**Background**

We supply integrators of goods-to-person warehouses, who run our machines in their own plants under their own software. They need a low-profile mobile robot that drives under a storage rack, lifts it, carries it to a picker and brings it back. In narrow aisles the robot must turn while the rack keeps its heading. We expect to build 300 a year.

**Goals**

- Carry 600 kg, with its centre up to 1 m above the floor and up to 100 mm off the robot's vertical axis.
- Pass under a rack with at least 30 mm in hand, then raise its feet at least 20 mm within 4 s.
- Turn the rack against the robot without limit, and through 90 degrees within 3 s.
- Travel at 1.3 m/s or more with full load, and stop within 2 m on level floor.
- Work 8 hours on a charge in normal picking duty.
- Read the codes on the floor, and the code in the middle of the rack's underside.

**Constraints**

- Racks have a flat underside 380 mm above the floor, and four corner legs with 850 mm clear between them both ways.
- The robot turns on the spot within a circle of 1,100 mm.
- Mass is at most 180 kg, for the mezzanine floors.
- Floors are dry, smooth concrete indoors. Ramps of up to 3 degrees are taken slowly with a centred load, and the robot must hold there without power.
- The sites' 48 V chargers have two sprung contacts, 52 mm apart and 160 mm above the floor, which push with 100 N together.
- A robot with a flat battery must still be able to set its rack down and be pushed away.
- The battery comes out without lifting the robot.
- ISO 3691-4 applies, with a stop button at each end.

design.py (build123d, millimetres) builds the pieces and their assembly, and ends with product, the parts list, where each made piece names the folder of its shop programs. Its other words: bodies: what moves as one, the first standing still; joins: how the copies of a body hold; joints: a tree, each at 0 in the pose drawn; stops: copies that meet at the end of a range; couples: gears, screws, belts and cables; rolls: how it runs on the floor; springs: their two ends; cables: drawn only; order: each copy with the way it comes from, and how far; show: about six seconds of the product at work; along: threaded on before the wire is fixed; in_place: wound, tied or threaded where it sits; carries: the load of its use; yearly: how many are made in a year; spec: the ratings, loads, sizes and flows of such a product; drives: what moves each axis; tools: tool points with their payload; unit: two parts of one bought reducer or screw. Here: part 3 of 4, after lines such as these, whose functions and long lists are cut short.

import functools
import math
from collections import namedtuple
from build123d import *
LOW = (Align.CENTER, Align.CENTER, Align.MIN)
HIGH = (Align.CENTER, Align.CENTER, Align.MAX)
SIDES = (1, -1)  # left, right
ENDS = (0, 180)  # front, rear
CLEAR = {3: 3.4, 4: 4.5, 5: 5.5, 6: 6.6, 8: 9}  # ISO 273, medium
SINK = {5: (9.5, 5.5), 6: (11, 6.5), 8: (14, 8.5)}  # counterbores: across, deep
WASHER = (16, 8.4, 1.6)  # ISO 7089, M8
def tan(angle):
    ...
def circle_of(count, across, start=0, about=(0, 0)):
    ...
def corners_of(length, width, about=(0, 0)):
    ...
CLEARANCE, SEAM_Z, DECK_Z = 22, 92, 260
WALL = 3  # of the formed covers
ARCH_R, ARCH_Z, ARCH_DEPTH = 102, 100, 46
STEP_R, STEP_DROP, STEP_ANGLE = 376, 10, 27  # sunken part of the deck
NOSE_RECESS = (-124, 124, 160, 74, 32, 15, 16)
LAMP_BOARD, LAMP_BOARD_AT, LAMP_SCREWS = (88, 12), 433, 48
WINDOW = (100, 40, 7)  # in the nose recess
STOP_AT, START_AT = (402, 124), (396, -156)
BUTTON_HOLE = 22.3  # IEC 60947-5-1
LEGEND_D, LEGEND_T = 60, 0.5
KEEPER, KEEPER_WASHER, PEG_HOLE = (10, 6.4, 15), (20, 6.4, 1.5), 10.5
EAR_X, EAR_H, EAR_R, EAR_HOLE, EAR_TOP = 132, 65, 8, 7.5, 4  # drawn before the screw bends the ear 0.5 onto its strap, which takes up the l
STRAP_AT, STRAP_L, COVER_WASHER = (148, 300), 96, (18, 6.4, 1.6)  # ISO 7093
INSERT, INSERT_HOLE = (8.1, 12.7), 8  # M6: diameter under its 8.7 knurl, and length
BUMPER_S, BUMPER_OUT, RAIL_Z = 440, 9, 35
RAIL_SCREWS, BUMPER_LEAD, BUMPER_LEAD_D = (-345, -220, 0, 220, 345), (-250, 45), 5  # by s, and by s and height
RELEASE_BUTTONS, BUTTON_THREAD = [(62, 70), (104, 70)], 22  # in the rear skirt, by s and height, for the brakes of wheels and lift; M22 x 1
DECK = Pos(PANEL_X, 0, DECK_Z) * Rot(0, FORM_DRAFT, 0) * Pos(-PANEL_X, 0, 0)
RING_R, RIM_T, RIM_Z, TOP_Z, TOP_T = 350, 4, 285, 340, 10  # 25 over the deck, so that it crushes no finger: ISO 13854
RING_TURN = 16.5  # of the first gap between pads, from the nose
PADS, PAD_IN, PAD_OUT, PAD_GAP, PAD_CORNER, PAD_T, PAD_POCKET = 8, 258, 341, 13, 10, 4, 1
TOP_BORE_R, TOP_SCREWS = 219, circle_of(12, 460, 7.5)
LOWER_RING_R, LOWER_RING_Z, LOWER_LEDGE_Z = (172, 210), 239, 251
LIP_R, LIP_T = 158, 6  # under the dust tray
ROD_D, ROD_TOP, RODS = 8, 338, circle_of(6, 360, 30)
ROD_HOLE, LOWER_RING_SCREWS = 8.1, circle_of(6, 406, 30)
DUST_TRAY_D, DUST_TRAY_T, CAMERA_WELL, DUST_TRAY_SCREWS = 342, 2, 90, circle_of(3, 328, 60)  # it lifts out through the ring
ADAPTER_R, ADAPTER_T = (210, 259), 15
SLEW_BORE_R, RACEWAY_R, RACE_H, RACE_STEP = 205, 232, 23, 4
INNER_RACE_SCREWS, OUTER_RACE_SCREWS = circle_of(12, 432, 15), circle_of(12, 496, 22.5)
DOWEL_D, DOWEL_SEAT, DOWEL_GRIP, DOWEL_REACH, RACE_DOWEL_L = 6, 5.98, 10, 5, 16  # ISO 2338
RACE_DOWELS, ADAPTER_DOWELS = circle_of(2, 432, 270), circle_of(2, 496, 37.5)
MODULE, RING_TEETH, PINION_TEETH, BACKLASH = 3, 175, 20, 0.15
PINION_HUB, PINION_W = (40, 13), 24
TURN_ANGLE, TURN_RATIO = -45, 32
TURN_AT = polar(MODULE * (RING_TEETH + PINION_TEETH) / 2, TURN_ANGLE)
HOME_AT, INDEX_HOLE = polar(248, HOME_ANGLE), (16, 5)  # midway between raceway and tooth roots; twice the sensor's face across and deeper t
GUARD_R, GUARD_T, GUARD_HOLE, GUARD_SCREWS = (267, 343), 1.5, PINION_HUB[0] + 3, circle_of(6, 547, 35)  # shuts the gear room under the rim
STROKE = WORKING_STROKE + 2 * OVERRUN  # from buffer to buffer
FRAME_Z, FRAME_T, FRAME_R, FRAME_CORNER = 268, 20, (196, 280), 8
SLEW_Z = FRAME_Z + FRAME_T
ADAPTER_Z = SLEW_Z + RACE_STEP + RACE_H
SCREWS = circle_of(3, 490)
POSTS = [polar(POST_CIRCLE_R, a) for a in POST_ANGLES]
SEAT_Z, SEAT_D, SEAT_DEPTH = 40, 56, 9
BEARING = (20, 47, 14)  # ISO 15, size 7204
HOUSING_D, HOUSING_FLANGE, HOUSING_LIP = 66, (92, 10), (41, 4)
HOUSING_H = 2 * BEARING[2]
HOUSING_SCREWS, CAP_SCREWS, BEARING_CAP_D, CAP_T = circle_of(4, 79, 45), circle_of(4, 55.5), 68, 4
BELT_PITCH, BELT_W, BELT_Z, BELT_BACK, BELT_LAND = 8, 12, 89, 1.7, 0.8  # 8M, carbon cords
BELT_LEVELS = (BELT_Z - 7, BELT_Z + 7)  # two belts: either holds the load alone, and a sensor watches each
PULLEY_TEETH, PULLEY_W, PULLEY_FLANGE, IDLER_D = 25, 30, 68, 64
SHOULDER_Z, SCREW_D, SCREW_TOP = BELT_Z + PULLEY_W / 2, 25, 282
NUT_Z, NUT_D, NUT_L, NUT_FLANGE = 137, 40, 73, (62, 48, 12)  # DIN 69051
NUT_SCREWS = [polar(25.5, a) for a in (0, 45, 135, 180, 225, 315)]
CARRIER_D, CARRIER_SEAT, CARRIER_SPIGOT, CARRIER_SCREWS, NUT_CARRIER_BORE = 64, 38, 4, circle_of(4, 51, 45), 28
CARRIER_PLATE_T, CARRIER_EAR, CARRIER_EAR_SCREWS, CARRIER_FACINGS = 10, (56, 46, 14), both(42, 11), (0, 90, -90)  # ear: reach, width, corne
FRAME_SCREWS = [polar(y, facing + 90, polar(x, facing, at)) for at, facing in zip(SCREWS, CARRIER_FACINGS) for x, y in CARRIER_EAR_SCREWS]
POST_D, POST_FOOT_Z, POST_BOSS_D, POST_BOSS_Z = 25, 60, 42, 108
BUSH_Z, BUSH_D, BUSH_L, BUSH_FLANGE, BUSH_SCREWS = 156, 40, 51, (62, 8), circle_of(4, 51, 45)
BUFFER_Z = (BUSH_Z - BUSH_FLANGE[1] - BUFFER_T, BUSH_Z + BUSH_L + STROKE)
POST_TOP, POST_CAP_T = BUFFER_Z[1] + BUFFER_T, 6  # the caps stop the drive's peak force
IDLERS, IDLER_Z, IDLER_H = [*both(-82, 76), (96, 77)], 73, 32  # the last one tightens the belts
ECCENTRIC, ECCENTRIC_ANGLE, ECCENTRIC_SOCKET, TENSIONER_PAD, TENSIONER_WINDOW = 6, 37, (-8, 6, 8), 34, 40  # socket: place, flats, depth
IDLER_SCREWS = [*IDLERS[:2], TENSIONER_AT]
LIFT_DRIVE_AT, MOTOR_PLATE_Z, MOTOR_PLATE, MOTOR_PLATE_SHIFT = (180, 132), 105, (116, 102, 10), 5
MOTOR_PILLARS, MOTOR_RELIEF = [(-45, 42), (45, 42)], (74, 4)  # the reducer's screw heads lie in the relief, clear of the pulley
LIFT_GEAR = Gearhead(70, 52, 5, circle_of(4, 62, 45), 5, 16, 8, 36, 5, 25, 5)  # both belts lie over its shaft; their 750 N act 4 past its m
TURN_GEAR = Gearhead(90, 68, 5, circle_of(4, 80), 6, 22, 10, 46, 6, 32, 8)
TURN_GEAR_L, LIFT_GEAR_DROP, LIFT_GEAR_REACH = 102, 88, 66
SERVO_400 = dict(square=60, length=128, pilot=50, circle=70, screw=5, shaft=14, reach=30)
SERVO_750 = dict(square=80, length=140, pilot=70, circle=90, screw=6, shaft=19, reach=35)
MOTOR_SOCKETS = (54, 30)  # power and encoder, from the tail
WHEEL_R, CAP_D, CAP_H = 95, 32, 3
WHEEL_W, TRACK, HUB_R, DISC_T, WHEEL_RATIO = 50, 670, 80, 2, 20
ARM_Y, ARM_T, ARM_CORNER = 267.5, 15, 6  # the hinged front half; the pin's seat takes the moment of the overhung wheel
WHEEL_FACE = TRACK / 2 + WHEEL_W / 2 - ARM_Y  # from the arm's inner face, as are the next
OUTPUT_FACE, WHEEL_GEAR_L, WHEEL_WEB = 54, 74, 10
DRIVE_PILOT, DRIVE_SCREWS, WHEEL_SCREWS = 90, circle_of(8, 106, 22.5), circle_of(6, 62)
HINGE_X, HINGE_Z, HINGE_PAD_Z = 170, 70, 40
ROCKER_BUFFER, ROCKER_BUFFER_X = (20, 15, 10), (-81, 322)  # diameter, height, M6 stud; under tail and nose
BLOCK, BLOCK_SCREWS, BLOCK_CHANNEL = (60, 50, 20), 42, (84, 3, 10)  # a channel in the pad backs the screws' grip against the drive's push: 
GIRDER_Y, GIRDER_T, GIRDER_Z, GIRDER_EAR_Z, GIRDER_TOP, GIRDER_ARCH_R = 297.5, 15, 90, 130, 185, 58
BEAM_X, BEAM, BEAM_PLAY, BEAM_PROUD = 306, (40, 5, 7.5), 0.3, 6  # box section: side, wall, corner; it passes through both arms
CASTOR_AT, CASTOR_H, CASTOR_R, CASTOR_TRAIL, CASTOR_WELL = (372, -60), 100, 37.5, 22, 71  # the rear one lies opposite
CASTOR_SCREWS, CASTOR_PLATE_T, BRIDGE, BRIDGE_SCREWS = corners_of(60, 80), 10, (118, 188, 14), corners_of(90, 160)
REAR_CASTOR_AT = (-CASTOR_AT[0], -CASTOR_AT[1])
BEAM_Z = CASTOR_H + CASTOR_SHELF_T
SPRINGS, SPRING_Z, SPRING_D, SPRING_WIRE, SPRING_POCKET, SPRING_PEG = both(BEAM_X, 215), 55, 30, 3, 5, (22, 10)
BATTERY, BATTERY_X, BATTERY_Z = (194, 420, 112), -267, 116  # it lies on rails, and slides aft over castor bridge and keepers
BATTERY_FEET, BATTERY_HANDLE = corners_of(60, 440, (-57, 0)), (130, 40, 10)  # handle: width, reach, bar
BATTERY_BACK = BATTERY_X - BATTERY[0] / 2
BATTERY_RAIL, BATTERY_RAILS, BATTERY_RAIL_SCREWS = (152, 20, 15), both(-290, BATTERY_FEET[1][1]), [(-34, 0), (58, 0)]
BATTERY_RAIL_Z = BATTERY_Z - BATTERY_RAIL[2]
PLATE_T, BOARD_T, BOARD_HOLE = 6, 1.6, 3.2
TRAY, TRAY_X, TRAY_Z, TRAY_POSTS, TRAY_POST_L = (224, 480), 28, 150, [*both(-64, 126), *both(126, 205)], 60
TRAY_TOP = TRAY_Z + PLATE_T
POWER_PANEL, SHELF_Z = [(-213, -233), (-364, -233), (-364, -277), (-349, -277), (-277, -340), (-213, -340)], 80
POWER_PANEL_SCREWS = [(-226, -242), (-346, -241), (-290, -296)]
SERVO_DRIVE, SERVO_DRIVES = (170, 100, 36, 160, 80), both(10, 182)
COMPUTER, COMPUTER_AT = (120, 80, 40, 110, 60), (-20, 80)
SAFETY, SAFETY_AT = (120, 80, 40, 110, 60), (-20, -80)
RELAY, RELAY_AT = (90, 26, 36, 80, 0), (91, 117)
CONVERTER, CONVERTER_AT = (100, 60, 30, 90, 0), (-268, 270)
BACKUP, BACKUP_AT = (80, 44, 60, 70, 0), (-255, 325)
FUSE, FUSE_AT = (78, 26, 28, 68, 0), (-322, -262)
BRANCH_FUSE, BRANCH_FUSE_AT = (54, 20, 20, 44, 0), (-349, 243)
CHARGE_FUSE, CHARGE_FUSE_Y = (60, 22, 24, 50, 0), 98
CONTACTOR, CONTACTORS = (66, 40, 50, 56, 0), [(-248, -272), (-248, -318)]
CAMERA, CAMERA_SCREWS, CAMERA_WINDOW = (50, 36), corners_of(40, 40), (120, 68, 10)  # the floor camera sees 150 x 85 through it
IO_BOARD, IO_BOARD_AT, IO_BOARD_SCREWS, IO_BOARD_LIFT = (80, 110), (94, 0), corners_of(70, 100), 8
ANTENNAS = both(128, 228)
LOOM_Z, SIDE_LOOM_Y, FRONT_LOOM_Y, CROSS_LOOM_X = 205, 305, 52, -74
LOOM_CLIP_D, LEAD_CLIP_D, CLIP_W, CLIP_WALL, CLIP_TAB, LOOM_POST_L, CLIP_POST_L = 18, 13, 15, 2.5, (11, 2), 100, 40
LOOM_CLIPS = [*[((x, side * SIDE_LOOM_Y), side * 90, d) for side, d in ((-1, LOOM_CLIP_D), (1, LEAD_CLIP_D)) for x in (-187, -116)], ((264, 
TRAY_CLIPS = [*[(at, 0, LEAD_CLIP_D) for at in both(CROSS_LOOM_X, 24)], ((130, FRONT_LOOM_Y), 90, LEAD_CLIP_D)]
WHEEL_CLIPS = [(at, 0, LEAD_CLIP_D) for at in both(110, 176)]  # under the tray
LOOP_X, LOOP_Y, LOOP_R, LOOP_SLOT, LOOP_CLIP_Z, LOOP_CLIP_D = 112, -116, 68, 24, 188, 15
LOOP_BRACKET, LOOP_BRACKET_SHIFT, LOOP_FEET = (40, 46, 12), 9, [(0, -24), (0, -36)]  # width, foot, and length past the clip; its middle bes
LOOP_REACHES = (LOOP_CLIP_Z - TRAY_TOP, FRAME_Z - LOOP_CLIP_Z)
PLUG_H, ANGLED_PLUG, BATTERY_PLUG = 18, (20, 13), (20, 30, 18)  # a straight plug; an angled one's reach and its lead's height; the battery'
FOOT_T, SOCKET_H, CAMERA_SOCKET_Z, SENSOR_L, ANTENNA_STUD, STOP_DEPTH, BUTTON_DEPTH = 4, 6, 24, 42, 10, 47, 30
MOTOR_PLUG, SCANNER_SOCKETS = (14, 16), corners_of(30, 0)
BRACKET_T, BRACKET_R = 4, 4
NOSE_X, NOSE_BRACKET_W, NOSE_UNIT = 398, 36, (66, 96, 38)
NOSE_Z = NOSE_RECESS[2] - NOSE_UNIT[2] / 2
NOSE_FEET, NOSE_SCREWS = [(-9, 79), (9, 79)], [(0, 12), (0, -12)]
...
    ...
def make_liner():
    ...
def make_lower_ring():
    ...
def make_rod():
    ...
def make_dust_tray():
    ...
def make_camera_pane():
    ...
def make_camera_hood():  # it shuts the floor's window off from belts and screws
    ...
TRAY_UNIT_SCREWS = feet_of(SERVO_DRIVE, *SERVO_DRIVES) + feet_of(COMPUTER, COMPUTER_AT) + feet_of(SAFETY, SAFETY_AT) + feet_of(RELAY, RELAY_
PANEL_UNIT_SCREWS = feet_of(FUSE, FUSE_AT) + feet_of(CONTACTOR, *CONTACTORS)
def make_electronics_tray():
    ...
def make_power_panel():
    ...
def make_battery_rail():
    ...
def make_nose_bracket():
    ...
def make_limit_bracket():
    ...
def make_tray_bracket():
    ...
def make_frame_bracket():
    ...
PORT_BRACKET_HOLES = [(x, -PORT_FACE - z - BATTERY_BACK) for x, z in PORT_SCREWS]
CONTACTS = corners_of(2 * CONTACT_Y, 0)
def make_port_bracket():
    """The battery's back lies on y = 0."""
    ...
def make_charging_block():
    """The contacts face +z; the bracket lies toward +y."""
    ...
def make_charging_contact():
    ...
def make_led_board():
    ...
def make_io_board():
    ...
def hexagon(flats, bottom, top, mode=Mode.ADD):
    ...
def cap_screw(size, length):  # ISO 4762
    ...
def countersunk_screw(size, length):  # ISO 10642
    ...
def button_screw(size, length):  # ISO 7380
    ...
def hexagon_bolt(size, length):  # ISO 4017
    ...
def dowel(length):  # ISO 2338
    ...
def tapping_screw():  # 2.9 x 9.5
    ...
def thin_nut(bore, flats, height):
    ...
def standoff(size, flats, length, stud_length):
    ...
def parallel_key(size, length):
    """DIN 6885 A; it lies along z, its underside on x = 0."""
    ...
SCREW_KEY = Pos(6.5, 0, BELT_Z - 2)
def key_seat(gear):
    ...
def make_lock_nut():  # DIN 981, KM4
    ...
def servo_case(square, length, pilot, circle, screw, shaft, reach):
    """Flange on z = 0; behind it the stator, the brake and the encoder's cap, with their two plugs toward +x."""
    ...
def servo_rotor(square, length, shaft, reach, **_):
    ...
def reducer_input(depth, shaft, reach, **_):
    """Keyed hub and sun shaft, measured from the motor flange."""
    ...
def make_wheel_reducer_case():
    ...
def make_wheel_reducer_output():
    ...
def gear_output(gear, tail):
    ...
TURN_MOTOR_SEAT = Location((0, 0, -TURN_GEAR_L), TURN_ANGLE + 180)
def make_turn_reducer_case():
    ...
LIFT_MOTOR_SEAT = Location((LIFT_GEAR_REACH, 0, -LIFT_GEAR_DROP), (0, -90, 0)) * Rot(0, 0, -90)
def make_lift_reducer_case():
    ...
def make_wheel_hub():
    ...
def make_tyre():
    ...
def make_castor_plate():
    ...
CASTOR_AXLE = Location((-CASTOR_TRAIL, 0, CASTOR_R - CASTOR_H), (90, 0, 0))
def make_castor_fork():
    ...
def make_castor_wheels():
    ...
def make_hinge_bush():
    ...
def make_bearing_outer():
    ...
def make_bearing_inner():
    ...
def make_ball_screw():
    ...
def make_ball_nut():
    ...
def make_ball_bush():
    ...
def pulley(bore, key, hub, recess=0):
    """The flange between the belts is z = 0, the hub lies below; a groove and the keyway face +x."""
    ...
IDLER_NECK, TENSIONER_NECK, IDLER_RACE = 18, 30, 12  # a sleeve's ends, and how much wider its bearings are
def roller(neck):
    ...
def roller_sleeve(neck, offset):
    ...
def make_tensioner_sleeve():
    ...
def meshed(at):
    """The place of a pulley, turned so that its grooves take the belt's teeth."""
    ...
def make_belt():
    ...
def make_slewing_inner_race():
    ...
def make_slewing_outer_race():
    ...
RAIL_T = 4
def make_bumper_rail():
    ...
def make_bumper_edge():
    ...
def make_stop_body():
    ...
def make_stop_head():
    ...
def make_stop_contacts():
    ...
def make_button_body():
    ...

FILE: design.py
def make_button_cap():
    with BuildPart() as cap:
        with Locations((0, 0, -0.5)):
            Cylinder(8.5, 5, align=LOW)
        fillet(cap.edges().sort_by(Axis.Z)[-1], 2)
    return cap.part


def sensor_pane():
    with BuildPart() as pane:
        with Locations((-14, 0)):
            Box(52, NOSE_UNIT[2] - 4, 2, align=HIGH)
    return pane.part


def make_obstacle_sensor():
    """It looks along +z; the bracket lies toward -y."""
    length, width, height = NOSE_UNIT
    with BuildPart() as sensor:
        with BuildSketch():
            RectangleRounded(width, height, WINDOW[2])
        extrude(amount=-length)
        add(sensor_pane(), mode=Mode.SUBTRACT)
        with Locations((29, 0)):
            with GridLocations(9, 0, 3, 1):
                Box(3, height - 10, 2, align=HIGH, mode=Mode.SUBTRACT)
        with Locations(*[(x, y, -length) for x, y in SCANNER_SOCKETS]):
            Cylinder(6, SOCKET_H, align=HIGH)
        with Locations(Plane.XZ):
            bores([(y, NOSE_BRACKET_W / 2 - length) for _, y in NOSE_SCREWS], 5, height / 2 - 12, height / 2)
    return sensor.part


# ---- Bought parts: electrics
# plugs on the lid of each boxed unit; a third number is the way along x in which an angled plug's lead leaves
DRIVE_SOCKETS = {"plus a": (-36, 36, -1), "minus a": (-36, 20, -1), "minus b": (-36, -20, -1), "plus b": (-36, -36, -1), "motor a": (50, 30, 1), "motor b": (50, -30, 1),
                 "bus": (-12, 30), "safe": (-12, 0), "bus on": (-12, -30), "encoder a": (24, 10), "encoder b": (24, -10)}
LOGIC_SOCKETS = {f"{row}{k}": (18 * (k - 3), y) for row, y in (("a", 24), ("b", 0), ("c", -24)) for k in range(1, 6)}
SAFETY_SOCKETS = {f"{row}{k}": (18 * (k - 3), 27 - 18 * n) for n, row in enumerate("abcd") for k in range(1, 6)}
RELAY_SOCKETS = {"coil": (-26, 0), "drive": (-8, 0), "motor": (10, 0, 1)}
BACKUP_SOCKETS = {"in": (-16, 0), "out": (16, 10), "start": (16, -10)}
CONVERTER_SOCKETS = {"in": (-25, 0), "out": (25, 0)}
FUSE_SOCKETS = {"in": (-14, 0), "out": (14, 0)}
BRANCH_SOCKETS = {"in": (9, 0), "out": (-9, 0)}
CONTACTOR_SOCKETS = {"a": (14, 10), "b": (-14, 10), "coil": (0, -12)}
IO_SOCKETS = {"supply": (-30, 0), "computer": (-30, 26), "safety": (-30, -26),
              **{name: (31, 13 * k) for k, name in enumerate(("home", "low", "high", "lamp 3", "lamp 2", "lamp 1", "lamp 4"), -3)}}
BATTERY_SOCKETS = {"plus": (-336, -1, LOOM_Z), "minus": (-236, -1, LOOM_Z), "aux": (-338, 1, 170), "switch": (-316, 1, 190), "data": (-236, 1, LOOM_Z)}  # on its ends: x, side, height
CHARGE_PLUGS, CHARGE_LEAD_OUT = (165, -100), PORT_FACE + BATTERY_BACK - CONTACT_SUNK - CONTACT_STEM[1] - 3.5  # plus and minus on its back, by y, in line with the terminals
BATTERY_PLACE = Pos(BATTERY_X, 0, BATTERY_Z)
BEHIND_BATTERY = Plane((BATTERY_BACK, 0, 0), x_dir=(0, -1, 0), z_dir=(-1, 0, 0)).location
CHARGE_FUSE_SCREWS = feet_of(CHARGE_FUSE, (-CHARGE_FUSE_Y, NOSE_RECESS[2]))


def boxed_unit(sizes, sockets, fins=0):
    length, width, height = sizes[:3]
    with BuildPart() as unit:
        Box(length, width, FOOT_T, align=LOW)
        with BuildSketch():
            RectangleRounded(length - 20, width, 4)
        extrude(amount=height)
        if fins:
            with Locations((0, 0, FOOT_T)):
                with GridLocations(8, width, fins, 2):
                    Box(4, 12, height, align=LOW, mode=Mode.SUBTRACT)
        for x, y, *angled in sockets.values():
            reach = sum(angled) * (ANGLED_PLUG[0] - 7)
            with Locations((x + reach / 2, y, height)):
                Box(14 + abs(reach), 12, ANGLED_PLUG[1] + 7 if angled else PLUG_H, align=LOW)
        bores(feet_of(sizes, (0, 0)), CLEAR[4], 0, FOOT_T)
    return unit.part

def make_battery():
    length, width, height = BATTERY
    with BuildPart() as battery:
        with BuildSketch():
            RectangleRounded(length, width, 5)
        extrude(amount=height)
        Box(length, width + 38, FOOT_T, align=LOW)
        span, reach, bar = BATTERY_HANDLE
        with BuildSketch(Plane.XY.offset(height - bar)):
            with Locations((-length / 2, 0)):
                RectangleRounded(2 * reach, span, 1.5 * bar)
                RectangleRounded(2 * (reach - bar), span - 2 * bar, bar / 2, mode=Mode.SUBTRACT)
        extrude(amount=bar)
        with Locations(*[(x - BATTERY_X, side * (width + BATTERY_PLUG[1]) / 2, z - BATTERY_Z) for x, side, z in BATTERY_SOCKETS.values()]):
            Box(*BATTERY_PLUG)
        with Locations(BATTERY_PLACE.inverse() * BEHIND_BATTERY):
            with Locations(*[(-y, NOSE_RECESS[2]) for y in CHARGE_PLUGS]):
                Box(*BATTERY_PLUG[1:], CHARGE_FUSE[2], align=LOW)
            bores(PORT_FEET, 5, -10, 0)
            bores(CHARGE_FUSE_SCREWS, 4, -8, 0)
        bores(BATTERY_FEET, CLEAR[6], 0, FOOT_T)
    return battery.part


def code_camera(hole):
    """Body, ring light and lens, looking along +z."""
    side, height = CAMERA
    with BuildPart() as camera:
        with BuildSketch():
            RectangleRounded(side, side, 4)
        extrude(amount=height)
        revolve(section((0, height), (46, height), (46, height + 8), (40, height + 8), (24, height + 3), (16, height + 3), (16, height + 8), (0, height + 8)))
        with Locations((-side / 2, 0, CAMERA_SOCKET_Z)):
            Box(2 * SOCKET_H, 14, 12)
        bores(CAMERA_SCREWS, hole, 0, height)
    return camera.part


def make_proximity_sensor():
    """M8 x 1 barrel; its face lies on z = 0."""
    with BuildPart() as sensor:
        revolve(section((0, 0), (7, 0), (8, -0.5), (8, -34), (6, -34), (6, -SENSOR_L), (0, -SENSOR_L)))
    return sensor.part


def make_antenna():
    with BuildPart() as antenna:
        hexagon(12, 0, 6)
        revolve(section((0, -ANTENNA_STUD), (6, -ANTENNA_STUD), (6, 0), (10, 0), (8, 74), (5, 76), (0, 76)))
    return antenna.part


def cable_clip(bore):
    """A P-clip with its lining, as one piece; the loom runs along y, the screw lies toward +x"""
    outer, screw = bore / 2 + CLIP_WALL, bore / 2 + CLIP_TAB[0]
    with BuildPart() as clip:
        with BuildSketch(Plane.XZ):
            Rectangle(screw + 7, CLIP_TAB[1], align=Align.MIN)
            with Locations((0, outer)):
                Circle(outer)
                Circle(bore / 2, mode=Mode.SUBTRACT)
        extrude(amount=CLIP_W / 2, both=True)
        bores([(screw, 0)], 6.4, 0, CLIP_TAB[1])
    return clip.part


def make_rocker_buffer():
    across, height, length = ROCKER_BUFFER
    with BuildPart() as buffer:
        revolve(section((0, -length), (6, -length), (6, 0), (across, 0), (across, height), (0, height)))
    return buffer.part


def make_ring_terminal():
    with BuildPart() as terminal:
        with BuildSketch():
            SlotCenterPoint((0, 6), (0, 12), 12)
        extrude(amount=-1)
        with Locations(Location((0, 14, -3.5), (90, 0, 0))):
            Cylinder(3.4, 10)
        bores(CENTRE, 6.4, -1, 0)
    return terminal.part


# ---- Where things stand
FLIP = Rot(180, 0, 0)


def spots(places, z, *frames, turn=Location()):
    return [frame * Pos(x, y, z) * turn for frame in frames or [Location()] for x, y in places]


AT_ENDS = [Rot(0, 0, end) for end in ENDS]
AT_PANELS = [end * PANEL_PLACE for end in AT_ENDS]
AT_GROMMETS = [end * skirt_point(*BUMPER_LEAD) for end in AT_ENDS]
AT_RING = Rot(0, 0, RING_TURN)
AT_DRIVES = [Location((0, side * ARM_Y, WHEEL_R), (-90 * side, 0, 0)) for side in SIDES]
AT_WHEEL_MOTORS = spots(CENTRE, -WHEEL_GEAR_L, *AT_DRIVES)
AT_BLOCKS = [Location((HINGE_X, y, HINGE_Z), 0 if y > math.copysign(ARM_Y, y) else 180) * Rot(90, 0, 0) * Pos(0, 0, BLOCK[2] / 2) for y in BLOCK_Y]
AT_CASTORS = spots([CASTOR_AT, REAR_CASTOR_AT], CASTOR_H)
AT_SCREWS = [meshed(at) for at in SCREWS]
AT_CARRIER_PLATES = [Location((*at, FRAME_Z - CARRIER_PLATE_T), facing) for at, facing in zip(SCREWS, CARRIER_FACINGS)]
AT_LIFT_DRIVE = Pos(*LIFT_DRIVE_AT, MOTOR_PLATE_Z + MOTOR_PLATE[2]) * FLIP
AT_LIFT_SHAFT = meshed(LIFT_DRIVE_AT) * Pos(0, 0, MOTOR_PLATE_Z + MOTOR_PLATE[2]) * FLIP
AT_TURN_DRIVE = Pos(*TURN_AT, FRAME_Z)
AT_TURN_SHAFT = Location((*TURN_AT, FRAME_Z), TURN_ANGLE + 180 / PINION_TEETH)
AT_LIFT_MOTOR, AT_TURN_MOTOR = AT_LIFT_DRIVE * LIFT_MOTOR_SEAT, AT_TURN_DRIVE * TURN_MOTOR_SEAT
AT_NOSES = [end * Plane.YZ.location * Pos(0, NOSE_RECESS[2], PORT_FACE) for end in AT_ENDS]
AT_STOPS = spots([STOP_AT], LEGEND_T - STEP_DROP, *[end * DECK for end in AT_ENDS])
AT_BUTTONS = spots([START_AT], -STEP_DROP, *[end * DECK for end in AT_ENDS])
AT_LAMPS = [end * lamp_plane(side).location for end in AT_ENDS for side in SIDES]
AT_LUGS, AT_PEGS = [[Location((*at, SEAM_Z), facing) for at, facing in lugs] for lugs in (COVER_LUGS, PANEL_LUGS)]
AT_STRAPS = [end * strap for end in AT_ENDS for strap in STRAP_PLACES]
AT_LIMITS = [Location((SCREWS[0][0], LIMIT_FACE, z), (-90, 0, 0)) for z in LIMIT_Z]
AT_BELT_SENSORS = [Location((SCREWS[0][0] + x, LIMIT_FACE, z), (-90, 0, 0)) for x, z in BELT_SENSORS]
LIMIT_NUT = LIMIT_Y - LIMIT_FACE + BRACKET_T / 2
AT_HOME = Pos(*HOME_AT, SLEW_Z + RACE_STEP - SENSOR_GAP)
AT_RELEASES = [AT_ENDS[1] * skirt_point(*at) for at in RELEASE_BUTTONS]
AT_CLIPS = [*[Location((*at, LOOM_Z - bore / 2 - CLIP_WALL), toward) for at, toward, bore in LOOM_CLIPS + TRAY_CLIPS], *[Pos(*at, TRAY_Z) * FLIP for at, *_ in WHEEL_CLIPS]]
AT_LOOP_CLIPS = [at * Location((-LOOP_BRACKET_SHIFT, 0, reach), (-90, 0, 0)) for at, reach in zip(AT_LOOP_BRACKETS, LOOP_REACHES)]
CLIP_BORES = [bore for *_, bore in LOOM_CLIPS + TRAY_CLIPS + WHEEL_CLIPS] + 2 * [LOOP_CLIP_D]
AT_CLIP_SCREWS = [at * Pos(bore / 2 + CLIP_TAB[0], 0, CLIP_TAB[1]) for at, bore in zip(AT_CLIPS + AT_LOOP_CLIPS, CLIP_BORES)]
AT_CAMERAS = [Pos(0, 0, TRAY_TOP), Pos(0, 0, TRAY_Z) * FLIP]
AT_TERMINALS = [AT_NOSES[1] * Location((x, y, -CONTACT_SUNK - CONTACT_STEM[1]), math.copysign(90, -x)) for x, y in CONTACTS]
PINION_TOP, PINION_WASHER = TURN_GEAR.collar + PINION_HUB[1] + PINION_W, (32, 8.4, 4)

if __name__ == "__main__":
    chassis, castor_bridge, bumper_rail, bumper_edge = make_chassis(), make_castor_bridge(), make_bumper_rail(), make_bumper_edge()
    rocker_arm, hinge_pin, hinge_block, hinge_bush, hinge_spring, spring_peg = make_rocker_arm(), make_hinge_pin(), make_hinge_block(), make_hinge_bush(), make_hinge_spring(), make_spring_peg()
    castor_plate, castor_fork, castor_wheels = make_castor_plate(), make_castor_fork(), make_castor_wheels()
    wheel_gear, wheel_output, wheel_input = make_wheel_reducer_case(), make_wheel_reducer_output(), reducer_input(WHEEL_GEAR_L - 25.5, **SERVO_750)
    wheel_motor, wheel_rotor, axis_motor, axis_rotor = servo_case(**SERVO_750), servo_rotor(**SERVO_750), servo_case(**SERVO_400), servo_rotor(**SERVO_400)
    wheel_hub, tyre, wheel_disc, wheel_cap = make_wheel_hub(), make_tyre(), make_wheel_disc(), make_wheel_cap()
    housing, bearing_cap, bearing_outer, bearing_inner, lock_nut = make_bearing_housing(), make_bearing_cap(), make_bearing_outer(), make_bearing_inner(), make_lock_nut()
    ball_screw, ball_nut, nut_carrier, screw_key, belt = make_ball_screw(), make_ball_nut(), make_nut_carrier(), parallel_key(6, 25), make_belt()
    screw_pulley = pulley(BEARING[0], 6, BELT_Z - PULLEY_W / 2 - SEAT_Z - HOUSING_H)
    motor_pulley = pulley(LIFT_GEAR.shaft, LIFT_GEAR.key, MOTOR_PLATE_Z + MOTOR_PLATE[2] - LIFT_GEAR.collar - SHOULDER_Z, HUB_GRIP)
    guide_post, stop_tube, lower_buffer, upper_buffer, ball_bush, bush_carrier = make_guide_post(), make_stop_tube(), make_lower_buffer(), make_upper_buffer(), make_ball_bush(), make_bush_carrier()
    idler_roller, idler_sleeve, pad, rod, wheel_arch, girder = roller(IDLER_NECK), roller_sleeve(IDLER_NECK, 0), make_pad(), make_rod(), make_wheel_arch(), make_girder()
    end_cover, side_panel, cover_lug, left_lens, right_lens, led_board = make_end_cover(), make_side_panel(), make_cover_lug(), make_left_lens(), make_right_lens(), make_led_board()
    stop_body, stop_head, stop_contacts, button_body, button_cap = make_stop_body(), make_stop_head(), make_stop_contacts(), make_button_body(), make_button_cap()
    nose_bracket, contact, terminal, proximity_sensor, antenna = make_nose_bracket(), make_charging_contact(), make_ring_terminal(), make_proximity_sensor(), make_antenna()
    servo_drive, contactor = boxed_unit(SERVO_DRIVE, DRIVE_SOCKETS, 16), boxed_unit(CONTACTOR, CONTACTOR_SOCKETS)
    post_cap, panel_lug, seam_strap, washer, lamp_screw = make_post_cap(), make_panel_lug(), make_seam_strap(), ring(*WASHER), tapping_screw()
    tray_post, board_post, sensor_nut = standoff(6, 10, TRAY_POST_L, 10), standoff(3, 5.5, IO_BOARD_LIFT, 6), thin_nut(8, 13, 4)
    loom_post, clip_post, loom_clip, lead_clip = standoff(6, 10, LOOM_POST_L, 10), standoff(6, 10, CLIP_POST_L, 10), cable_clip(LOOM_CLIP_D), cable_clip(LEAD_CLIP_D)
    rocker_buffer, battery_rail, carrier_plate, loop_clip = make_rocker_buffer(), make_battery_rail(), make_carrier_plate(), cable_clip(LOOP_CLIP_D)
    race_dowel, ring_dowel = dowel(RACE_DOWEL_L), dowel(DOWEL_GRIP + ADAPTER_T + DOWEL_REACH)
    assembly = Compound(children=[
        Location() * chassis,  # Chassis-1
        *[at * bumper_rail for at in AT_ENDS],  # Bumper rail
        *[end * skirt_point(s, RAIL_Z) * Pos(0, 0, RAIL_T) * countersunk_screw(4, 12) for end in AT_ENDS for s in RAIL_SCREWS],  # Rail screw
        *[at * ring(BUMPER_LEAD_D + 0.1, 3.1, -12, -0.2) for at in AT_GROMMETS],  # Lead grommet
        *[at * bumper_edge for at in AT_ENDS],  # Bumper edge
        AT_CASTORS[1] * castor_bridge,  # Castor bridge-1
        *[at * countersunk_screw(8, 25) for at in spots(BRIDGE_SCREWS, CASTOR_PLATE_T, AT_CASTORS[1])],  # Bridge screw
        *[at * castor_plate for at in AT_CASTORS],  # Castor plate
        *[at * castor_fork for at in AT_CASTORS],  # Castor fork
        *[at * CASTOR_AXLE * castor_wheels for at in AT_CASTORS],  # Castor wheels
        *[at * washer for at in spots(CASTOR_SCREWS, -5, *AT_CASTORS, turn=FLIP)],  # Castor washer
        *[at * cap_screw(8, 16) for at in spots(CASTOR_SCREWS, -5 - WASHER[2], *AT_CASTORS, turn=FLIP)],  # Castor screw
        *[Location((0, y, 0), (90, 0, 0)) * rocker_arm for y in (ARM_Y + ARM_T, -ARM_Y)],  # Rocker arm
        Location((BEAM_X, 0, BEAM_Z + BEAM[0] / 2), (90, 0, 0)) * make_rocker_beam(),  # Rocker beam-1
        AT_CASTORS[0] * make_castor_shelf(),  # Castor shelf-1
        *[at * spring_peg for at in spots(SPRINGS, BEAM_Z, turn=FLIP)],  # Spring peg
        *[at * hinge_spring for at in spots(SPRINGS, SPRING_Z)],  # Hinge spring
        *[Location((HINGE_X, side * (ARM_Y + ARM_T / 2), HINGE_Z), (-90 * side, 0, 0)) * hinge_pin for side in SIDES],  # Hinge pin
        *[at * rocker_buffer for places, z in BUFFER_SEATS for at in spots(places, z)],  # Rocker buffer
        *[Location((0, side * GIRDER_Y + GIRDER_T / 2, 0), (90, 0, 0)) * girder for side in SIDES],  # Girder
        *[at * cap_screw(8, 60) for at in spots(GIRDER_SCREWS, GIRDER_EAR_Z)],  # Girder screw
        *[at * hinge_block for at in AT_BLOCKS],  # Hinge block
        *[at * hinge_bush for at in AT_BLOCKS],  # Hinge bush
        *[at * cap_screw(8, 65) for at in spots(CHASSIS_THREADS[1][0], HINGE_PAD_Z + BLOCK[1])],  # Block screw
        *[at * wheel_gear for at in AT_DRIVES],  # Wheel reducer
        *[at * wheel_output for at in AT_DRIVES],  # Wheel reducer output
        *[at * wheel_input for at in AT_WHEEL_MOTORS],  # Wheel reducer input
        *[at * cap_screw(6, 25) for at in spots(DRIVE_SCREWS, ARM_T, *AT_DRIVES)],  # Drive screw
        *[at * wheel_motor for at in AT_WHEEL_MOTORS],  # Wheel motor
        *[at * wheel_rotor for at in AT_WHEEL_MOTORS],  # Wheel motor rotor
        *[at * cap_screw(6, 20) for at in spots(circle_of(4, SERVO_750["circle"], 45), -8, *AT_WHEEL_MOTORS, turn=FLIP)],  # Wheel motor screw
        *[at * wheel_hub for at in AT_DRIVES],  # Wheel hub
        *[at * tyre for at in AT_DRIVES],  # Tyre
        *[at * cap_screw(8, 20) for at in spots(WHEEL_SCREWS, OUTPUT_FACE + WHEEL_WEB, *AT_DRIVES)],  # Wheel screw
        *[at * wheel_disc for at in spots(CENTRE, WHEEL_FACE - DISC_T, *AT_DRIVES)],  # Wheel disc
        *[at * wheel_cap for at in spots(CENTRE, WHEEL_FACE, *AT_DRIVES)],  # Wheel cap
        *[at * housing for at in spots(SCREWS, SEAT_Z)],  # Bearing housing
        *[at * cap_screw(6, 20) for at in spots(moved(HOUSING_SCREWS, *SCREWS), SEAT_Z + HOUSING_FLANGE[1])],  # Housing screw
        *[Pos(*at, SEAT_Z + z) * bearing_outer for at in SCREWS for z in (0, BEARING[2])],  # Screw bearing outer ring
        *[Pos(*at, SEAT_Z + z) * bearing_inner for at in SCREWS for z in (0, BEARING[2])],  # Screw bearing inner ring
        *[at * bearing_cap for at in spots(SCREWS, SEAT_Z + HOUSING_H)],  # Bearing cap
        *[at * countersunk_screw(4, 12) for at in spots(moved(CAP_SCREWS, *SCREWS), SEAT_Z + HOUSING_H + CAP_T)],  # Cap screw
        *[at * lock_nut for at in spots(SCREWS, SEAT_Z)],  # Lock nut
        *[at * ball_screw for at in AT_SCREWS],  # Ball screw
        *[at * SCREW_KEY * screw_key for at in AT_SCREWS],  # Screw key
        *[at * screw_pulley for at in spots(CENTRE, BELT_Z, *AT_SCREWS)],  # Screw pulley
        *[at * ball_nut for at in spots(SCREWS, NUT_Z)],  # Ball nut
        *[at * nut_carrier for at in spots(SCREWS, NUT_Z)],  # Nut carrier
        *[at * cap_screw(6, 25) for at in spots(moved(NUT_SCREWS, *SCREWS), NUT_Z - NUT_FLANGE[2], turn=FLIP)],  # Nut screw
        *[Pos(0, 0, z - BELT_W / 2) * belt for z in BELT_LEVELS],  # Belt
        *[at * idler_sleeve for at in spots(IDLERS[:2], IDLER_Z)],  # Idler sleeve
        *[at * idler_roller for at in spots(IDLERS[:2], IDLER_Z)],  # Idler roller
        Location((*IDLERS[2], IDLER_Z), ECCENTRIC_ANGLE) * make_tensioner_sleeve(),  # Tensioner sleeve-1
        Pos(*IDLERS[2], IDLER_Z) * roller(TENSIONER_NECK),  # Tensioner roller-1
        *[at * cap_screw(8, 50) for at in spots(IDLER_SCREWS, IDLER_Z + IDLER_H)],  # Idler screw
        AT_LIFT_DRIVE * Rot(0, 0, 180) * make_motor_plate(),  # Motor plate-1
        *[at * cap_screw(8, 25) for at in spots(moved(MOTOR_PILLARS, LIFT_DRIVE_AT), MOTOR_PLATE_Z + MOTOR_PLATE[2])],  # Motor plate screw
        AT_LIFT_DRIVE * make_lift_reducer_case(),  # Lift reducer-1
        AT_LIFT_SHAFT * gear_output(LIFT_GEAR, LIFT_GEAR_DROP + 6),  # Lift reducer output-1
        AT_LIFT_MOTOR * reducer_input(LIFT_GEAR_REACH - LIFT_GEAR.shaft / 2 - 2, **SERVO_400),  # Lift reducer input-1
        meshed(LIFT_DRIVE_AT) * Pos(0, 0, BELT_Z) * FLIP * motor_pulley,  # Motor pulley-1
        AT_TURN_DRIVE * make_turn_reducer_case(),  # Turn reducer-1
        AT_TURN_SHAFT * gear_output(TURN_GEAR, 50),  # Turn reducer output-1
        AT_TURN_MOTOR * reducer_input(TURN_GEAR_L - 50.5, **SERVO_400),  # Turn reducer input-1
        AT_TURN_SHAFT * Pos(0, 0, TURN_GEAR.collar) * make_pinion(),  # Pinion-1
        *[at * axis_motor for at in (AT_LIFT_MOTOR, AT_TURN_MOTOR)],  # Axis motor
        *[at * axis_rotor for at in (AT_LIFT_MOTOR, AT_TURN_MOTOR)],  # Axis motor rotor
        *[at * cap_screw(5, 20) for at in spots(circle_of(4, SERVO_400["circle"], 45), -8, AT_LIFT_MOTOR, AT_TURN_MOTOR, turn=FLIP)],  # Axis motor screw
        *[at * button_screw(5, 16) for at in spots(LIFT_GEAR.screws, MOTOR_PLATE[2] - MOTOR_RELIEF[1], AT_LIFT_DRIVE)],  # Lift reducer screw
        *[at * cap_screw(6, 25) for at in spots(TURN_GEAR.screws, FRAME_T - SINK[6][1], AT_TURN_DRIVE)],  # Turn reducer screw
        AT_LIFT_SHAFT * key_seat(LIFT_GEAR) * parallel_key(LIFT_GEAR.key, LIFT_GEAR.key_length),  # Shaft key-1
        AT_LIFT_SHAFT * Pos(0, 0, LIFT_GEAR.collar + HUB_GRIP) * ring(22, 5.3, 2),  # Shaft washer-1
        AT_LIFT_SHAFT * Pos(0, 0, LIFT_GEAR.collar + HUB_GRIP + 2) * button_screw(5, 12),  # Shaft screw-1
        AT_TURN_SHAFT * key_seat(TURN_GEAR) * parallel_key(TURN_GEAR.key, TURN_GEAR.key_length),  # Pinion key-1
        AT_TURN_SHAFT * Pos(0, 0, PINION_TOP) * ring(*PINION_WASHER),  # Pinion washer-1
        AT_TURN_SHAFT * Pos(0, 0, PINION_TOP + PINION_WASHER[2]) * cap_screw(8, 20),  # Pinion screw-1
        *[at * guide_post for at in spots(POSTS, POST_FOOT_Z)],  # Guide post
        *[at * countersunk_screw(8, 55) for at in spots(POSTS, CLEARANCE, turn=FLIP)],  # Post foot screw
        *[at * stop_tube for at in spots(POSTS, POST_BOSS_Z)],  # Stop tube
        *[at * lower_buffer for at in spots(POSTS, BUFFER_Z[0])],  # Lower buffer
        *[at * upper_buffer for at in spots(POSTS, BUFFER_Z[1])],  # Upper buffer
        *[at * post_cap for at in spots(POSTS, POST_TOP)],  # Post cap
        *[at * cap_screw(8, 20) for at in spots(POSTS, POST_TOP + POST_CAP_T)],  # Post top screw
        *[at * ball_bush for at in spots(POSTS, BUSH_Z)],  # Ball bush
        *[at * bush_carrier for at in spots(POSTS, BUSH_Z)],  # Bush carrier
        *[at * cap_screw(5, 12) for at in spots(moved(BUSH_SCREWS, *POSTS), BUSH_Z - 3, turn=FLIP)],  # Bush screw
        Pos(0, 0, FRAME_Z) * make_lift_frame(),  # Lift frame-1
        *[at * cap_screw(6, 25) for at in spots(moved(CARRIER_SCREWS, *POSTS), SLEW_Z - SINK[6][1])],  # Carrier screw
        *[at * carrier_plate for at in AT_CARRIER_PLATES],  # Carrier plate
        *[at * cap_screw(6, 20) for at in spots(CARRIER_SCREWS, CARRIER_PLATE_T, *AT_CARRIER_PLATES)],  # Carrier plate screw
        *[at * cap_screw(8, 20) for at in spots(FRAME_SCREWS, SLEW_Z - SINK[8][1])],  # Frame screw
        Pos(0, 0, LOWER_RING_Z) * make_lower_ring(),  # Lower ring-1
        *[at * rod for at in spots(RODS, LOWER_RING_Z)],  # Rod
        *[at * button_screw(5, 40) for at in spots(LOWER_RING_SCREWS, LOWER_RING_Z, turn=FLIP)],  # Lower ring screw
        Pos(0, 0, LOWER_RING_Z + LIP_T) * make_dust_tray(),  # Dust tray-1
        *[at * button_screw(4, 8) for at in spots(DUST_TRAY_SCREWS, LOWER_RING_Z + LIP_T + DUST_TRAY_T)],  # Dust tray screw
        Pos(0, 0, LOWER_RING_Z + LIP_T + DUST_TRAY_T) * make_camera_pane(),  # Camera pane-1
        AT_LOOP_BRACKETS[0] * make_tray_bracket(),  # Tray bracket-1
        AT_LOOP_BRACKETS[1] * make_frame_bracket(),  # Frame bracket-1
        *[at * cap_screw(5, 12) for at in spots(LOOP_FEET, BRACKET_T, *AT_LOOP_BRACKETS)],  # Loop screw
        *[at * loop_clip for at in AT_LOOP_CLIPS],  # Loop clip
        *[at * race_dowel for at in spots(RACE_DOWELS, SLEW_Z + DOWEL_GRIP - RACE_DOWEL_L)],  # Race dowel
        *[at * ring_dowel for at in spots(ADAPTER_DOWELS, ADAPTER_Z - DOWEL_GRIP, AT_RING)],  # Dowel
        Pos(0, 0, SLEW_Z) * make_gear_guard(),  # Gear guard-1
        *[at * button_screw(4, 8) for at in spots(GUARD_SCREWS, SLEW_Z + GUARD_T)],  # Guard screw
        Pos(0, 0, SLEW_Z) * make_slewing_inner_race(),  # Slewing inner race-1
        AT_RING * Pos(0, 0, SLEW_Z) * make_slewing_outer_race(),  # Slewing outer race-1
        *[at * cap_screw(8, 30) for at in spots(INNER_RACE_SCREWS, SLEW_Z + RACE_H - SINK[8][1])],  # Race screw

        AT_RING * Pos(0, 0, ADAPTER_Z) * make_adapter_ring(),  # Adapter ring-1
        *[at * cap_screw(8, 20) for at in spots(OUTER_RACE_SCREWS, ADAPTER_Z + ADAPTER_T - SINK[8][1], AT_RING)],  # Adapter screw
        AT_RING * Pos(0, 0, TOP_Z) * make_liner(),  # Liner-1
        AT_RING * Pos(0, 0, TOP_Z - TOP_T) * make_top_plate(),  # Top plate-1
        AT_RING * Pos(0, 0, RIM_Z) * make_rim(),  # Rim-1
        *[AT_RING * Location((0, 0, TOP_Z - PAD_POCKET), angle) * pad for angle in PAD_ANGLES],  # Pad
        *[at * cap_screw(6, 16) for at in spots(TOP_SCREWS, TOP_Z - SINK[6][1], AT_RING)],  # Top screw
        *[at * battery_rail for at in spots(BATTERY_RAILS, BATTERY_RAIL_Z)],  # Battery rail
        *[at * countersunk_screw(6, 25) for at in spots(moved(BATTERY_RAIL_SCREWS, *BATTERY_RAILS), BATTERY_Z)],  # Battery rail screw
        BATTERY_PLACE * make_battery(),  # Battery-1
        BEHIND_BATTERY * Pos(-CHARGE_FUSE_Y, NOSE_RECESS[2]) * boxed_unit(CHARGE_FUSE, {}),  # Charge fuse-1
        *[at * cap_screw(4, 10) for at in spots(CHARGE_FUSE_SCREWS, FOOT_T, BEHIND_BATTERY)],  # Charge fuse screw
        *[at * cap_screw(6, 16) for at in spots(moved(BATTERY_FEET, (BATTERY_X, 0)), BATTERY_Z + FOOT_T)],  # Battery screw
        Pos(0, 0, SHELF_Z) * make_power_panel(),  # Power panel-1
        *[at * cap_screw(5, 16) for at in spots(POWER_PANEL_SCREWS, SHELF_Z + PLATE_T)],  # Power panel screw
        Pos(*FUSE_AT, SHELF_Z + PLATE_T) * boxed_unit(FUSE, FUSE_SOCKETS),  # Main fuse-1
        Pos(*BRANCH_FUSE_AT, SHELF_Z) * boxed_unit(BRANCH_FUSE, BRANCH_SOCKETS),  # Branch fuse-1
        *[at * contactor for at in spots(CONTACTORS, SHELF_Z + PLATE_T)],  # Contactor
        *[at * cap_screw(4, 10) for at in spots(PANEL_UNIT_SCREWS, SHELF_Z + PLATE_T + FOOT_T)],  # Panel unit screw
        Pos(*CONVERTER_AT, SHELF_Z) * boxed_unit(CONVERTER, CONVERTER_SOCKETS, 8),  # Converter-1
        Pos(*BACKUP_AT, SHELF_Z) * boxed_unit(BACKUP, BACKUP_SOCKETS),  # Backup supply-1
        *[at * cap_screw(4, 12) for at in spots(SUPPLY_SCREWS, SHELF_Z + FOOT_T)],  # Converter screw
        *[at * tray_post for at in spots(TRAY_POSTS, TRAY_Z - TRAY_POST_L)],  # Tray post
        Pos(0, 0, TRAY_Z) * make_electronics_tray(),  # Electronics tray-1
        *[at * cap_screw(6, 16) for at in spots(TRAY_POSTS, TRAY_TOP)],  # Tray screw
        *[at * servo_drive for at in spots(SERVO_DRIVES, TRAY_TOP)],  # Servo drive
        Pos(*COMPUTER_AT, TRAY_TOP) * boxed_unit(COMPUTER, LOGIC_SOCKETS, 10),  # Computer-1
        Pos(*SAFETY_AT, TRAY_TOP) * boxed_unit(SAFETY, SAFETY_SOCKETS),  # Safety controller-1
        Pos(*RELAY_AT, TRAY_TOP) * boxed_unit(RELAY, RELAY_SOCKETS),  # Shorting relay-1
        *[at * cap_screw(4, 10) for at in spots(TRAY_UNIT_SCREWS, TRAY_TOP + FOOT_T)],  # Tray unit screw
        *[at * board_post for at in spots(moved(IO_BOARD_SCREWS, IO_BOARD_AT), TRAY_TOP)],  # Board post
        Pos(*IO_BOARD_AT, TRAY_TOP + IO_BOARD_LIFT) * make_io_board(),  # IO board-1
        *[at * cap_screw(3, 6) for at in spots(moved(IO_BOARD_SCREWS, IO_BOARD_AT), TRAY_TOP + IO_BOARD_LIFT + BOARD_T)],  # Board screw
        AT_CAMERAS[0] * code_camera(CLEAR[4]),  # Rack camera-1
        AT_CAMERAS[1] * code_camera(4),  # Floor camera-1
        *[at * cap_screw(4, 50) for at in spots(CAMERA_SCREWS, TRAY_TOP + CAMERA[1])],  # Camera screw
        *[at * antenna for at in spots(ANTENNAS, TRAY_TOP)],  # Antenna
        Pos(0, 0, FLOOR_Z) * make_camera_hood(),  # Camera hood-1
        *[Pos(*at, z) * loom_post for at, z in LOOM_BOSSES],  # Loom post
        *[Pos(*clip_screw(*clip), TRAY_TOP) * clip_post for clip in TRAY_CLIPS],  # Clip post
        *[at * loom_clip for at in AT_CLIPS[:2]],  # Loom clip
        *[at * lead_clip for at in AT_CLIPS[2:]],  # Lead clip
        *[at * cap_screw(6, 10) for at in AT_CLIP_SCREWS],  # Clip screw
        Location((SCREWS[0][0], -CARRIER_D / 2, NUT_Z + DOG_RISE), (90, 0, 0)) * hexagon_bolt(8, 10),  # Limit dog-1
        Pos(*SCREWS[0]) * make_limit_bracket(),  # Limit bracket-1
        *[at * proximity_sensor for at in (*AT_LIMITS, AT_HOME)],  # Proximity sensor
        *[at * Pos(0, 0, z) * sensor_nut for at in AT_LIMITS for z in (LIMIT_NUT, LIMIT_NUT - BRACKET_T - 4)],  # Sensor nut
        Pos(*HOME_AT, FRAME_Z - 4) * sensor_nut,  # Sensor nut-5
        *[at * proximity_sensor for at in AT_BELT_SENSORS],  # Belt sensor
        *[at * Pos(0, 0, z) * sensor_nut for at in AT_BELT_SENSORS for z in (LIMIT_NUT, LIMIT_NUT - BRACKET_T - 4)],  # Sensor nut
        Pos(NOSE_X, 0, 0) * nose_bracket,  # Nose bracket-1
        *[at * cap_screw(5, 12) for at in spots(moved(NOSE_FEET, (NOSE_X, 0)), SHELF_Z + BRACKET_T) + spots(PORT_FEET, BRACKET_T, BEHIND_BATTERY) + spots(moved(LIMIT_FEET, SCREWS[0]), LIMIT_PAD_Z + BRACKET_T)],  # Bracket screw
        *[at * cap_screw(5, 12) for at in spots(moved(NOSE_SCREWS, (NOSE_X, 0)), NOSE_Z - BRACKET_T, turn=FLIP)],  # Nose screw
        Location((BATTERY_BACK, 0, 0), -90) * make_port_bracket(),  # Port bracket-1
        *[at * cap_screw(5, 16) for at in spots(PORT_BRACKET_HOLES, PORT_TOP + BRACKET_T, Location((BATTERY_BACK, 0, 0), -90))],  # Port screw
        AT_NOSES[0] * make_obstacle_sensor(),  # Obstacle sensor-1
        AT_NOSES[0] * sensor_pane(),  # Sensor pane-1
        AT_NOSES[1] * make_charging_block(),  # Charging block-1
        *[at * contact for at in spots(CONTACTS, -CONTACT_SUNK, AT_NOSES[1])],  # Charging contact
        *[at * ring(*CONTACT_WASHER) for at in spots(CONTACTS, -PORT_L, AT_NOSES[1], turn=FLIP)],  # Contact washer
        *[at * thin_nut(*CONTACT_NUT) for at in spots(CONTACTS, -PORT_L - CONTACT_WASHER[2], AT_NOSES[1], turn=FLIP)],  # Contact nut
        *[at * terminal for at in AT_TERMINALS],  # Ring terminal
        *[at * ring(*TERMINAL_WASHER) for at in spots(CENTRE, -1, *AT_TERMINALS, turn=FLIP)],  # Terminal washer
        *[at * cap_screw(6, 12) for at in spots(CENTRE, -1 - TERMINAL_WASHER[2], *AT_TERMINALS, turn=FLIP)],  # Contact screw
        *[at * end_cover for at in AT_ENDS],  # End cover
        *[at * side_panel for at in AT_PANELS],  # Side panel
        *[at * Pos(0, ARCH_Z - SEAM_Z, WALL) * wheel_arch for at in AT_PANELS],  # Wheel arch
        *[at * cover_lug for at in AT_LUGS],  # Cover lug
        *[at * ring(*KEEPER) for at in AT_LUGS],  # Keeper spacer
        *[at * ring(*KEEPER_WASHER) for at in spots(CENTRE, KEEPER[2], *AT_LUGS)],  # Keeper washer
        *[at * cap_screw(6, 30) for at in spots(CENTRE, KEEPER[2] + KEEPER_WASHER[2], *AT_LUGS)],  # Keeper screw
        *[at * panel_lug for at in AT_PEGS],  # Panel lug
        *[at * cap_screw(6, 12) for at in AT_PEGS],  # Peg screw
        *[at * seam_strap for at in AT_STRAPS],  # Seam strap
        *[at * ring(INSERT[0], 6, -INSERT[1]) for at in AT_STRAPS],  # Strap insert
        *[at * ring(*COVER_WASHER) for at in spots(CENTRE, EAR_TOP, *AT_STRAPS)],  # Cover washer
        *[at * hexagon_bolt(6, 16) for at in spots(CENTRE, EAR_TOP + COVER_WASHER[2], *AT_STRAPS)],  # Cover screw
        *[at * left_lens for at in AT_LAMPS[::2]],  # Left lens
        *[at * right_lens for at in AT_LAMPS[1::2]],  # Right lens
        *[at * led_board for at in spots(CENTRE, LAMP_BOARD_AT - BOARD_T, *AT_LAMPS)],  # LED board
        *[at * lamp_screw for at in spots(corners_of(LAMP_SCREWS, 0), LAMP_BOARD_AT - BOARD_T, *AT_LAMPS, turn=FLIP)],  # Lamp screw
        *[at * ring(LEGEND_D, BUTTON_HOLE, -LEGEND_T) for at in AT_STOPS],  # Stop disc
        *[at * stop_body for at in AT_STOPS],  # Stop button body
        *[at * stop_head for at in AT_STOPS],  # Stop button head
        *[at * ring(29, 22, -6) for at in spots(CENTRE, -LEGEND_T - WALL, *AT_STOPS)],  # Stop button nut
        *[at * stop_contacts for at in AT_STOPS],  # Stop button contacts
        AT_BUTTONS[0] * button_body,  # Start button body-1
        AT_BUTTONS[0] * button_cap,  # Start button cap-1
        AT_BUTTONS[1] * button_body,  # Power button body-1
        AT_BUTTONS[1] * button_cap,  # Power button cap-1
        *[at * thin_nut(22, 25, 3) for at in spots(CENTRE, -WALL - 3, *AT_BUTTONS)],  # Button nut
        *[at * button_body for at in AT_RELEASES],  # Release button body
        *[at * button_cap for at in AT_RELEASES],  # Release button cap
    ])


# ---- Wiring
# Leads that run together are sleeved into looms, and end in keyed plugs. Those to a cover are 150 longer than drawn, so that it can be slid back and unplugged
UP, DOWN, FORE, AFT, LEFT, RIGHT = [0, 0, 1], [0, 0, -1], [1, 0, 0], [-1, 0, 0], [0, 1, 0], [0, -1, 0]
BEND = 3.5  # radius, in diameters
TRACTION, POWER, CHARGE, SIGNAL, THIN = 7, 6, 5, 4, 3  # diameters, thin-wall: 3 x 2.5 mm2 with brake pair; 10 mm2, or 3 x 1 with brake pair; 6 mm2 or twin 1.5; multicore; sensor leads
FLEX_POWER, FLEX_SIGNAL = 9, 6  # shielded high-flex leads of the turning motor and its encoder


def socket(frame, at, way=UP):
    return Axis(at, way).located(frame)


def on_lid(unit, frame, sockets):
    def plug(name, beside=0):
        x, y, *angled = sockets[name]
        if angled:
            return socket(frame, (x + angled[0] * ANGLED_PLUG[0], y, unit[2] + ANGLED_PLUG[1]), (angled[0], 0, 0))
        return socket(frame, (x + beside, y, unit[2] + PLUG_H))
    return plug


def battery(name, beside=0):
    x, side, z = BATTERY_SOCKETS[name]
    return Axis((x + beside, side * (BATTERY[1] / 2 + BATTERY_PLUG[1]), z), (0, side, 0))


def behind_battery(y):
    return Axis((BATTERY_BACK - CHARGE_LEAD_OUT, y, NOSE_RECESS[2]), LEFT)


def io(name):
    return socket(Pos(*IO_BOARD_AT, TRAY_TOP + IO_BOARD_LIFT), (*IO_SOCKETS[name], BOARD_T))


def under(frame, depth, beside=0):
    return Axis((frame * Pos(beside, 0, -depth)).position, DOWN)


def motor(frame, servo, encoder):
    return socket(frame, (servo["square"] / 2 + MOTOR_PLUG[0], 0, MOTOR_SOCKETS[encoder] - servo["length"]), FORE)


def run(body, d, start, end, moves):
    """Straight runs with round bends. A move sets x, y or z, or several joined by commas, to the far end's if it has no number; s goes straight on from the socket."""
    corners = [start.position]
    for move in moves.split():
        point = list(corners[-1])
        for word in move.split(","):
            k = "xyz".find(word[0])
            point[k] = float(word[1:]) if word[1:] else list(end.position)[k]
        corners.append(Vector(*point) if k >= 0 else start.position + start.direction * float(move[1:]))
    ways = [(b - a).normalized() for a, b in zip(corners, corners[1:])] or [start.direction]
    points = [(corners[0], ways[0])]
    for corner, arrives, leaves in zip(corners[1:], ways, ways[1:]):
        back = BEND * d * tan(arrives.get_angle(leaves) / 2)
        points += [(corner - arrives * back, arrives), (corner + leaves * back, leaves)]
    points.append((corners[-1], ways[-1]))
    kept = [a for a, b in zip(points, points[1:]) if (a[0] - b[0]).length > 0.01] + points[-1:]
    return [[body, list(point), list(way)] for point, way in kept]


def lead(d, colour, start, end, moves, carried=()):
    return {"d": d, "finish": f"{colour} rubber", "through": [*carried, *run("chassis", d, start, end, moves)]}


def pair(start, end, moves):
    """A red and a black core, side by side."""
    middle = run("chassis", THIN, start, end, moves)
    return [{"d": THIN / 2, "finish": f"{colour} rubber", "through": [[body, [v + side * 0.55 for v in point], way] for body, point, way in middle]} for colour, side in zip(("red", "black"), SIDES)]


def wheel_lead(d, colour, side, encoder, end, moves):
    """It rises free from an angled plug on the rocker's motor to a clip under the tray."""
    x, y = WHEEL_CLIPS[side][0]
    plug = Axis(motor(AT_WHEEL_MOTORS[side], SERVO_750, encoder).position + Vector(-MOTOR_PLUG[0] / 2, 0, MOTOR_PLUG[1] / 2), UP)
    clip = Axis((x + (3.8 if encoder else -2.2), y - math.copysign(CLIP_W / 2, y), TRAY_Z - CLIP_WALL - LEAD_CLIP_D / 2), (0, y, 0))
    return lead(d, colour, clip, end, moves, run("rocker", d, plug, None, ""))


def lift_lead(d, colour, start, on_lift, lane, end, moves):
    """A high-flex lead: along the lift to its clip, then in a hanging loop up to the tray's. lane is its place in both: outward, and to the left."""
    radius, drop = LOOP_R + lane[0], Vector(0, 0, -STROKE / 2)
    moving, fixed = (Vector(LOOP_X + LOOP_R + side * radius, LOOP_Y + lane[1], LOOP_CLIP_Z - CLIP_W / 2) for side in SIDES)
    loop = [["lift", list(moving + drop), DOWN], ["chassis", list(fixed + drop + (radius, 0, -radius)), AFT], ["chassis", list(fixed + drop), UP]]
    return lead(d, colour, Axis(fixed, UP), end, moves, run("lift", d, start, Axis(moving, DOWN), on_lift) + loop)


fuse = on_lid(FUSE, Pos(*FUSE_AT, SHELF_Z + PLATE_T), FUSE_SOCKETS)
branch_fuse = on_lid(BRANCH_FUSE, Pos(*BRANCH_FUSE_AT, SHELF_Z), BRANCH_SOCKETS)
first_contactor, second_contactor = [on_lid(CONTACTOR, at, CONTACTOR_SOCKETS) for at in spots(CONTACTORS, SHELF_Z + PLATE_T)]
converter, backup = on_lid(CONVERTER, Pos(*CONVERTER_AT, SHELF_Z), CONVERTER_SOCKETS), on_lid(BACKUP, Pos(*BACKUP_AT, SHELF_Z), BACKUP_SOCKETS)
left_drive, right_drive = [on_lid(SERVO_DRIVE, at, DRIVE_SOCKETS) for at in spots(SERVO_DRIVES, TRAY_TOP)]
computer, safety = on_lid(COMPUTER, Pos(*COMPUTER_AT, TRAY_TOP), LOGIC_SOCKETS), on_lid(SAFETY, Pos(*SAFETY_AT, TRAY_TOP), SAFETY_SOCKETS)
relay = on_lid(RELAY, Pos(*RELAY_AT, TRAY_TOP), RELAY_SOCKETS)
TERMINALS = [socket(at, (0, 19, -3.5), LEFT) for at in AT_TERMINALS]
SCANNER = [socket(AT_NOSES[0], (x, y, -NOSE_UNIT[0] - SOCKET_H), DOWN) for x, y in SCANNER_SOCKETS]
RELEASES = [socket(at, (0, 0, -BUTTON_DEPTH), DOWN) for at in AT_RELEASES]
LAMPS = [socket(at, (0, 0, LAMP_BOARD_AT - BOARD_T), DOWN) for at in AT_LAMPS]
BUMPERS = [socket(at, (0, 0, 0), DOWN) for at in AT_GROMMETS]
CAMERAS = [socket(at, (-CAMERA[0] / 2 - SOCKET_H, 0, CAMERA_SOCKET_Z), AFT) for at in AT_CAMERAS]
SENSORS = [socket(at, (0, 0, -SENSOR_L), DOWN) for at in (*AT_LIMITS, AT_HOME, *AT_BELT_SENSORS)]


def lane(loom_y, beside, above):
    """The move onto a lead's place in a loom that runs fore and aft."""
    return f"y{loom_y + beside},z{LOOM_Z + above}"


right_loom, left_loom, front_loom = (functools.partial(lane, y) for y in (-SIDE_LOOM_Y, SIDE_LOOM_Y, FRONT_LOOM_Y))
CABLES = [
    # 48 V
    lead(POWER, "red", battery("plus"), fuse("in"), "y z"),
    lead(POWER, "red", fuse("out"), first_contactor("b"), "z178 x z"),
    lead(POWER, "red", first_contactor("a"), second_contactor("a"), "z178 y z"),
    lead(POWER, "red", second_contactor("b"), right_drive("plus b"), f"{right_loom(-3, 0)} x{CROSS_LOOM_X + 3} y x"),
    lead(POWER, "black", battery("minus"), right_drive("minus b"), f"{right_loom(3, 0)} x{CROSS_LOOM_X - 3} y x"),
    lead(POWER, "red", right_drive("plus a"), left_drive("plus b"), f"x{CROSS_LOOM_X + 3} y x"),
    lead(POWER, "black", right_drive("minus a"), left_drive("minus b"), f"x{CROSS_LOOM_X - 3} y x"),
    lead(THIN, "red", battery("aux", -2), branch_fuse("in"), "y268 z140 y z"),
    lead(THIN, "red", branch_fuse("out"), converter("in", -3), "z146 x,y z"),
    lead(THIN, "black", battery("aux", 4), converter("in", 3), "y x z"),
    lead(CHARGE, "red", TERMINALS[0], behind_battery(CHARGE_FUSE_Y - CHARGE_FUSE[0] / 2 + 10), "y"),
    lead(CHARGE, "red", behind_battery(CHARGE_FUSE_Y + CHARGE_FUSE[0] / 2 - 10), behind_battery(CHARGE_PLUGS[0] - BATTERY_PLUG[1] / 2), "y"),
    lead(CHARGE, "black", TERMINALS[1], behind_battery(CHARGE_PLUGS[1] + BATTERY_PLUG[1] / 2), "y"),
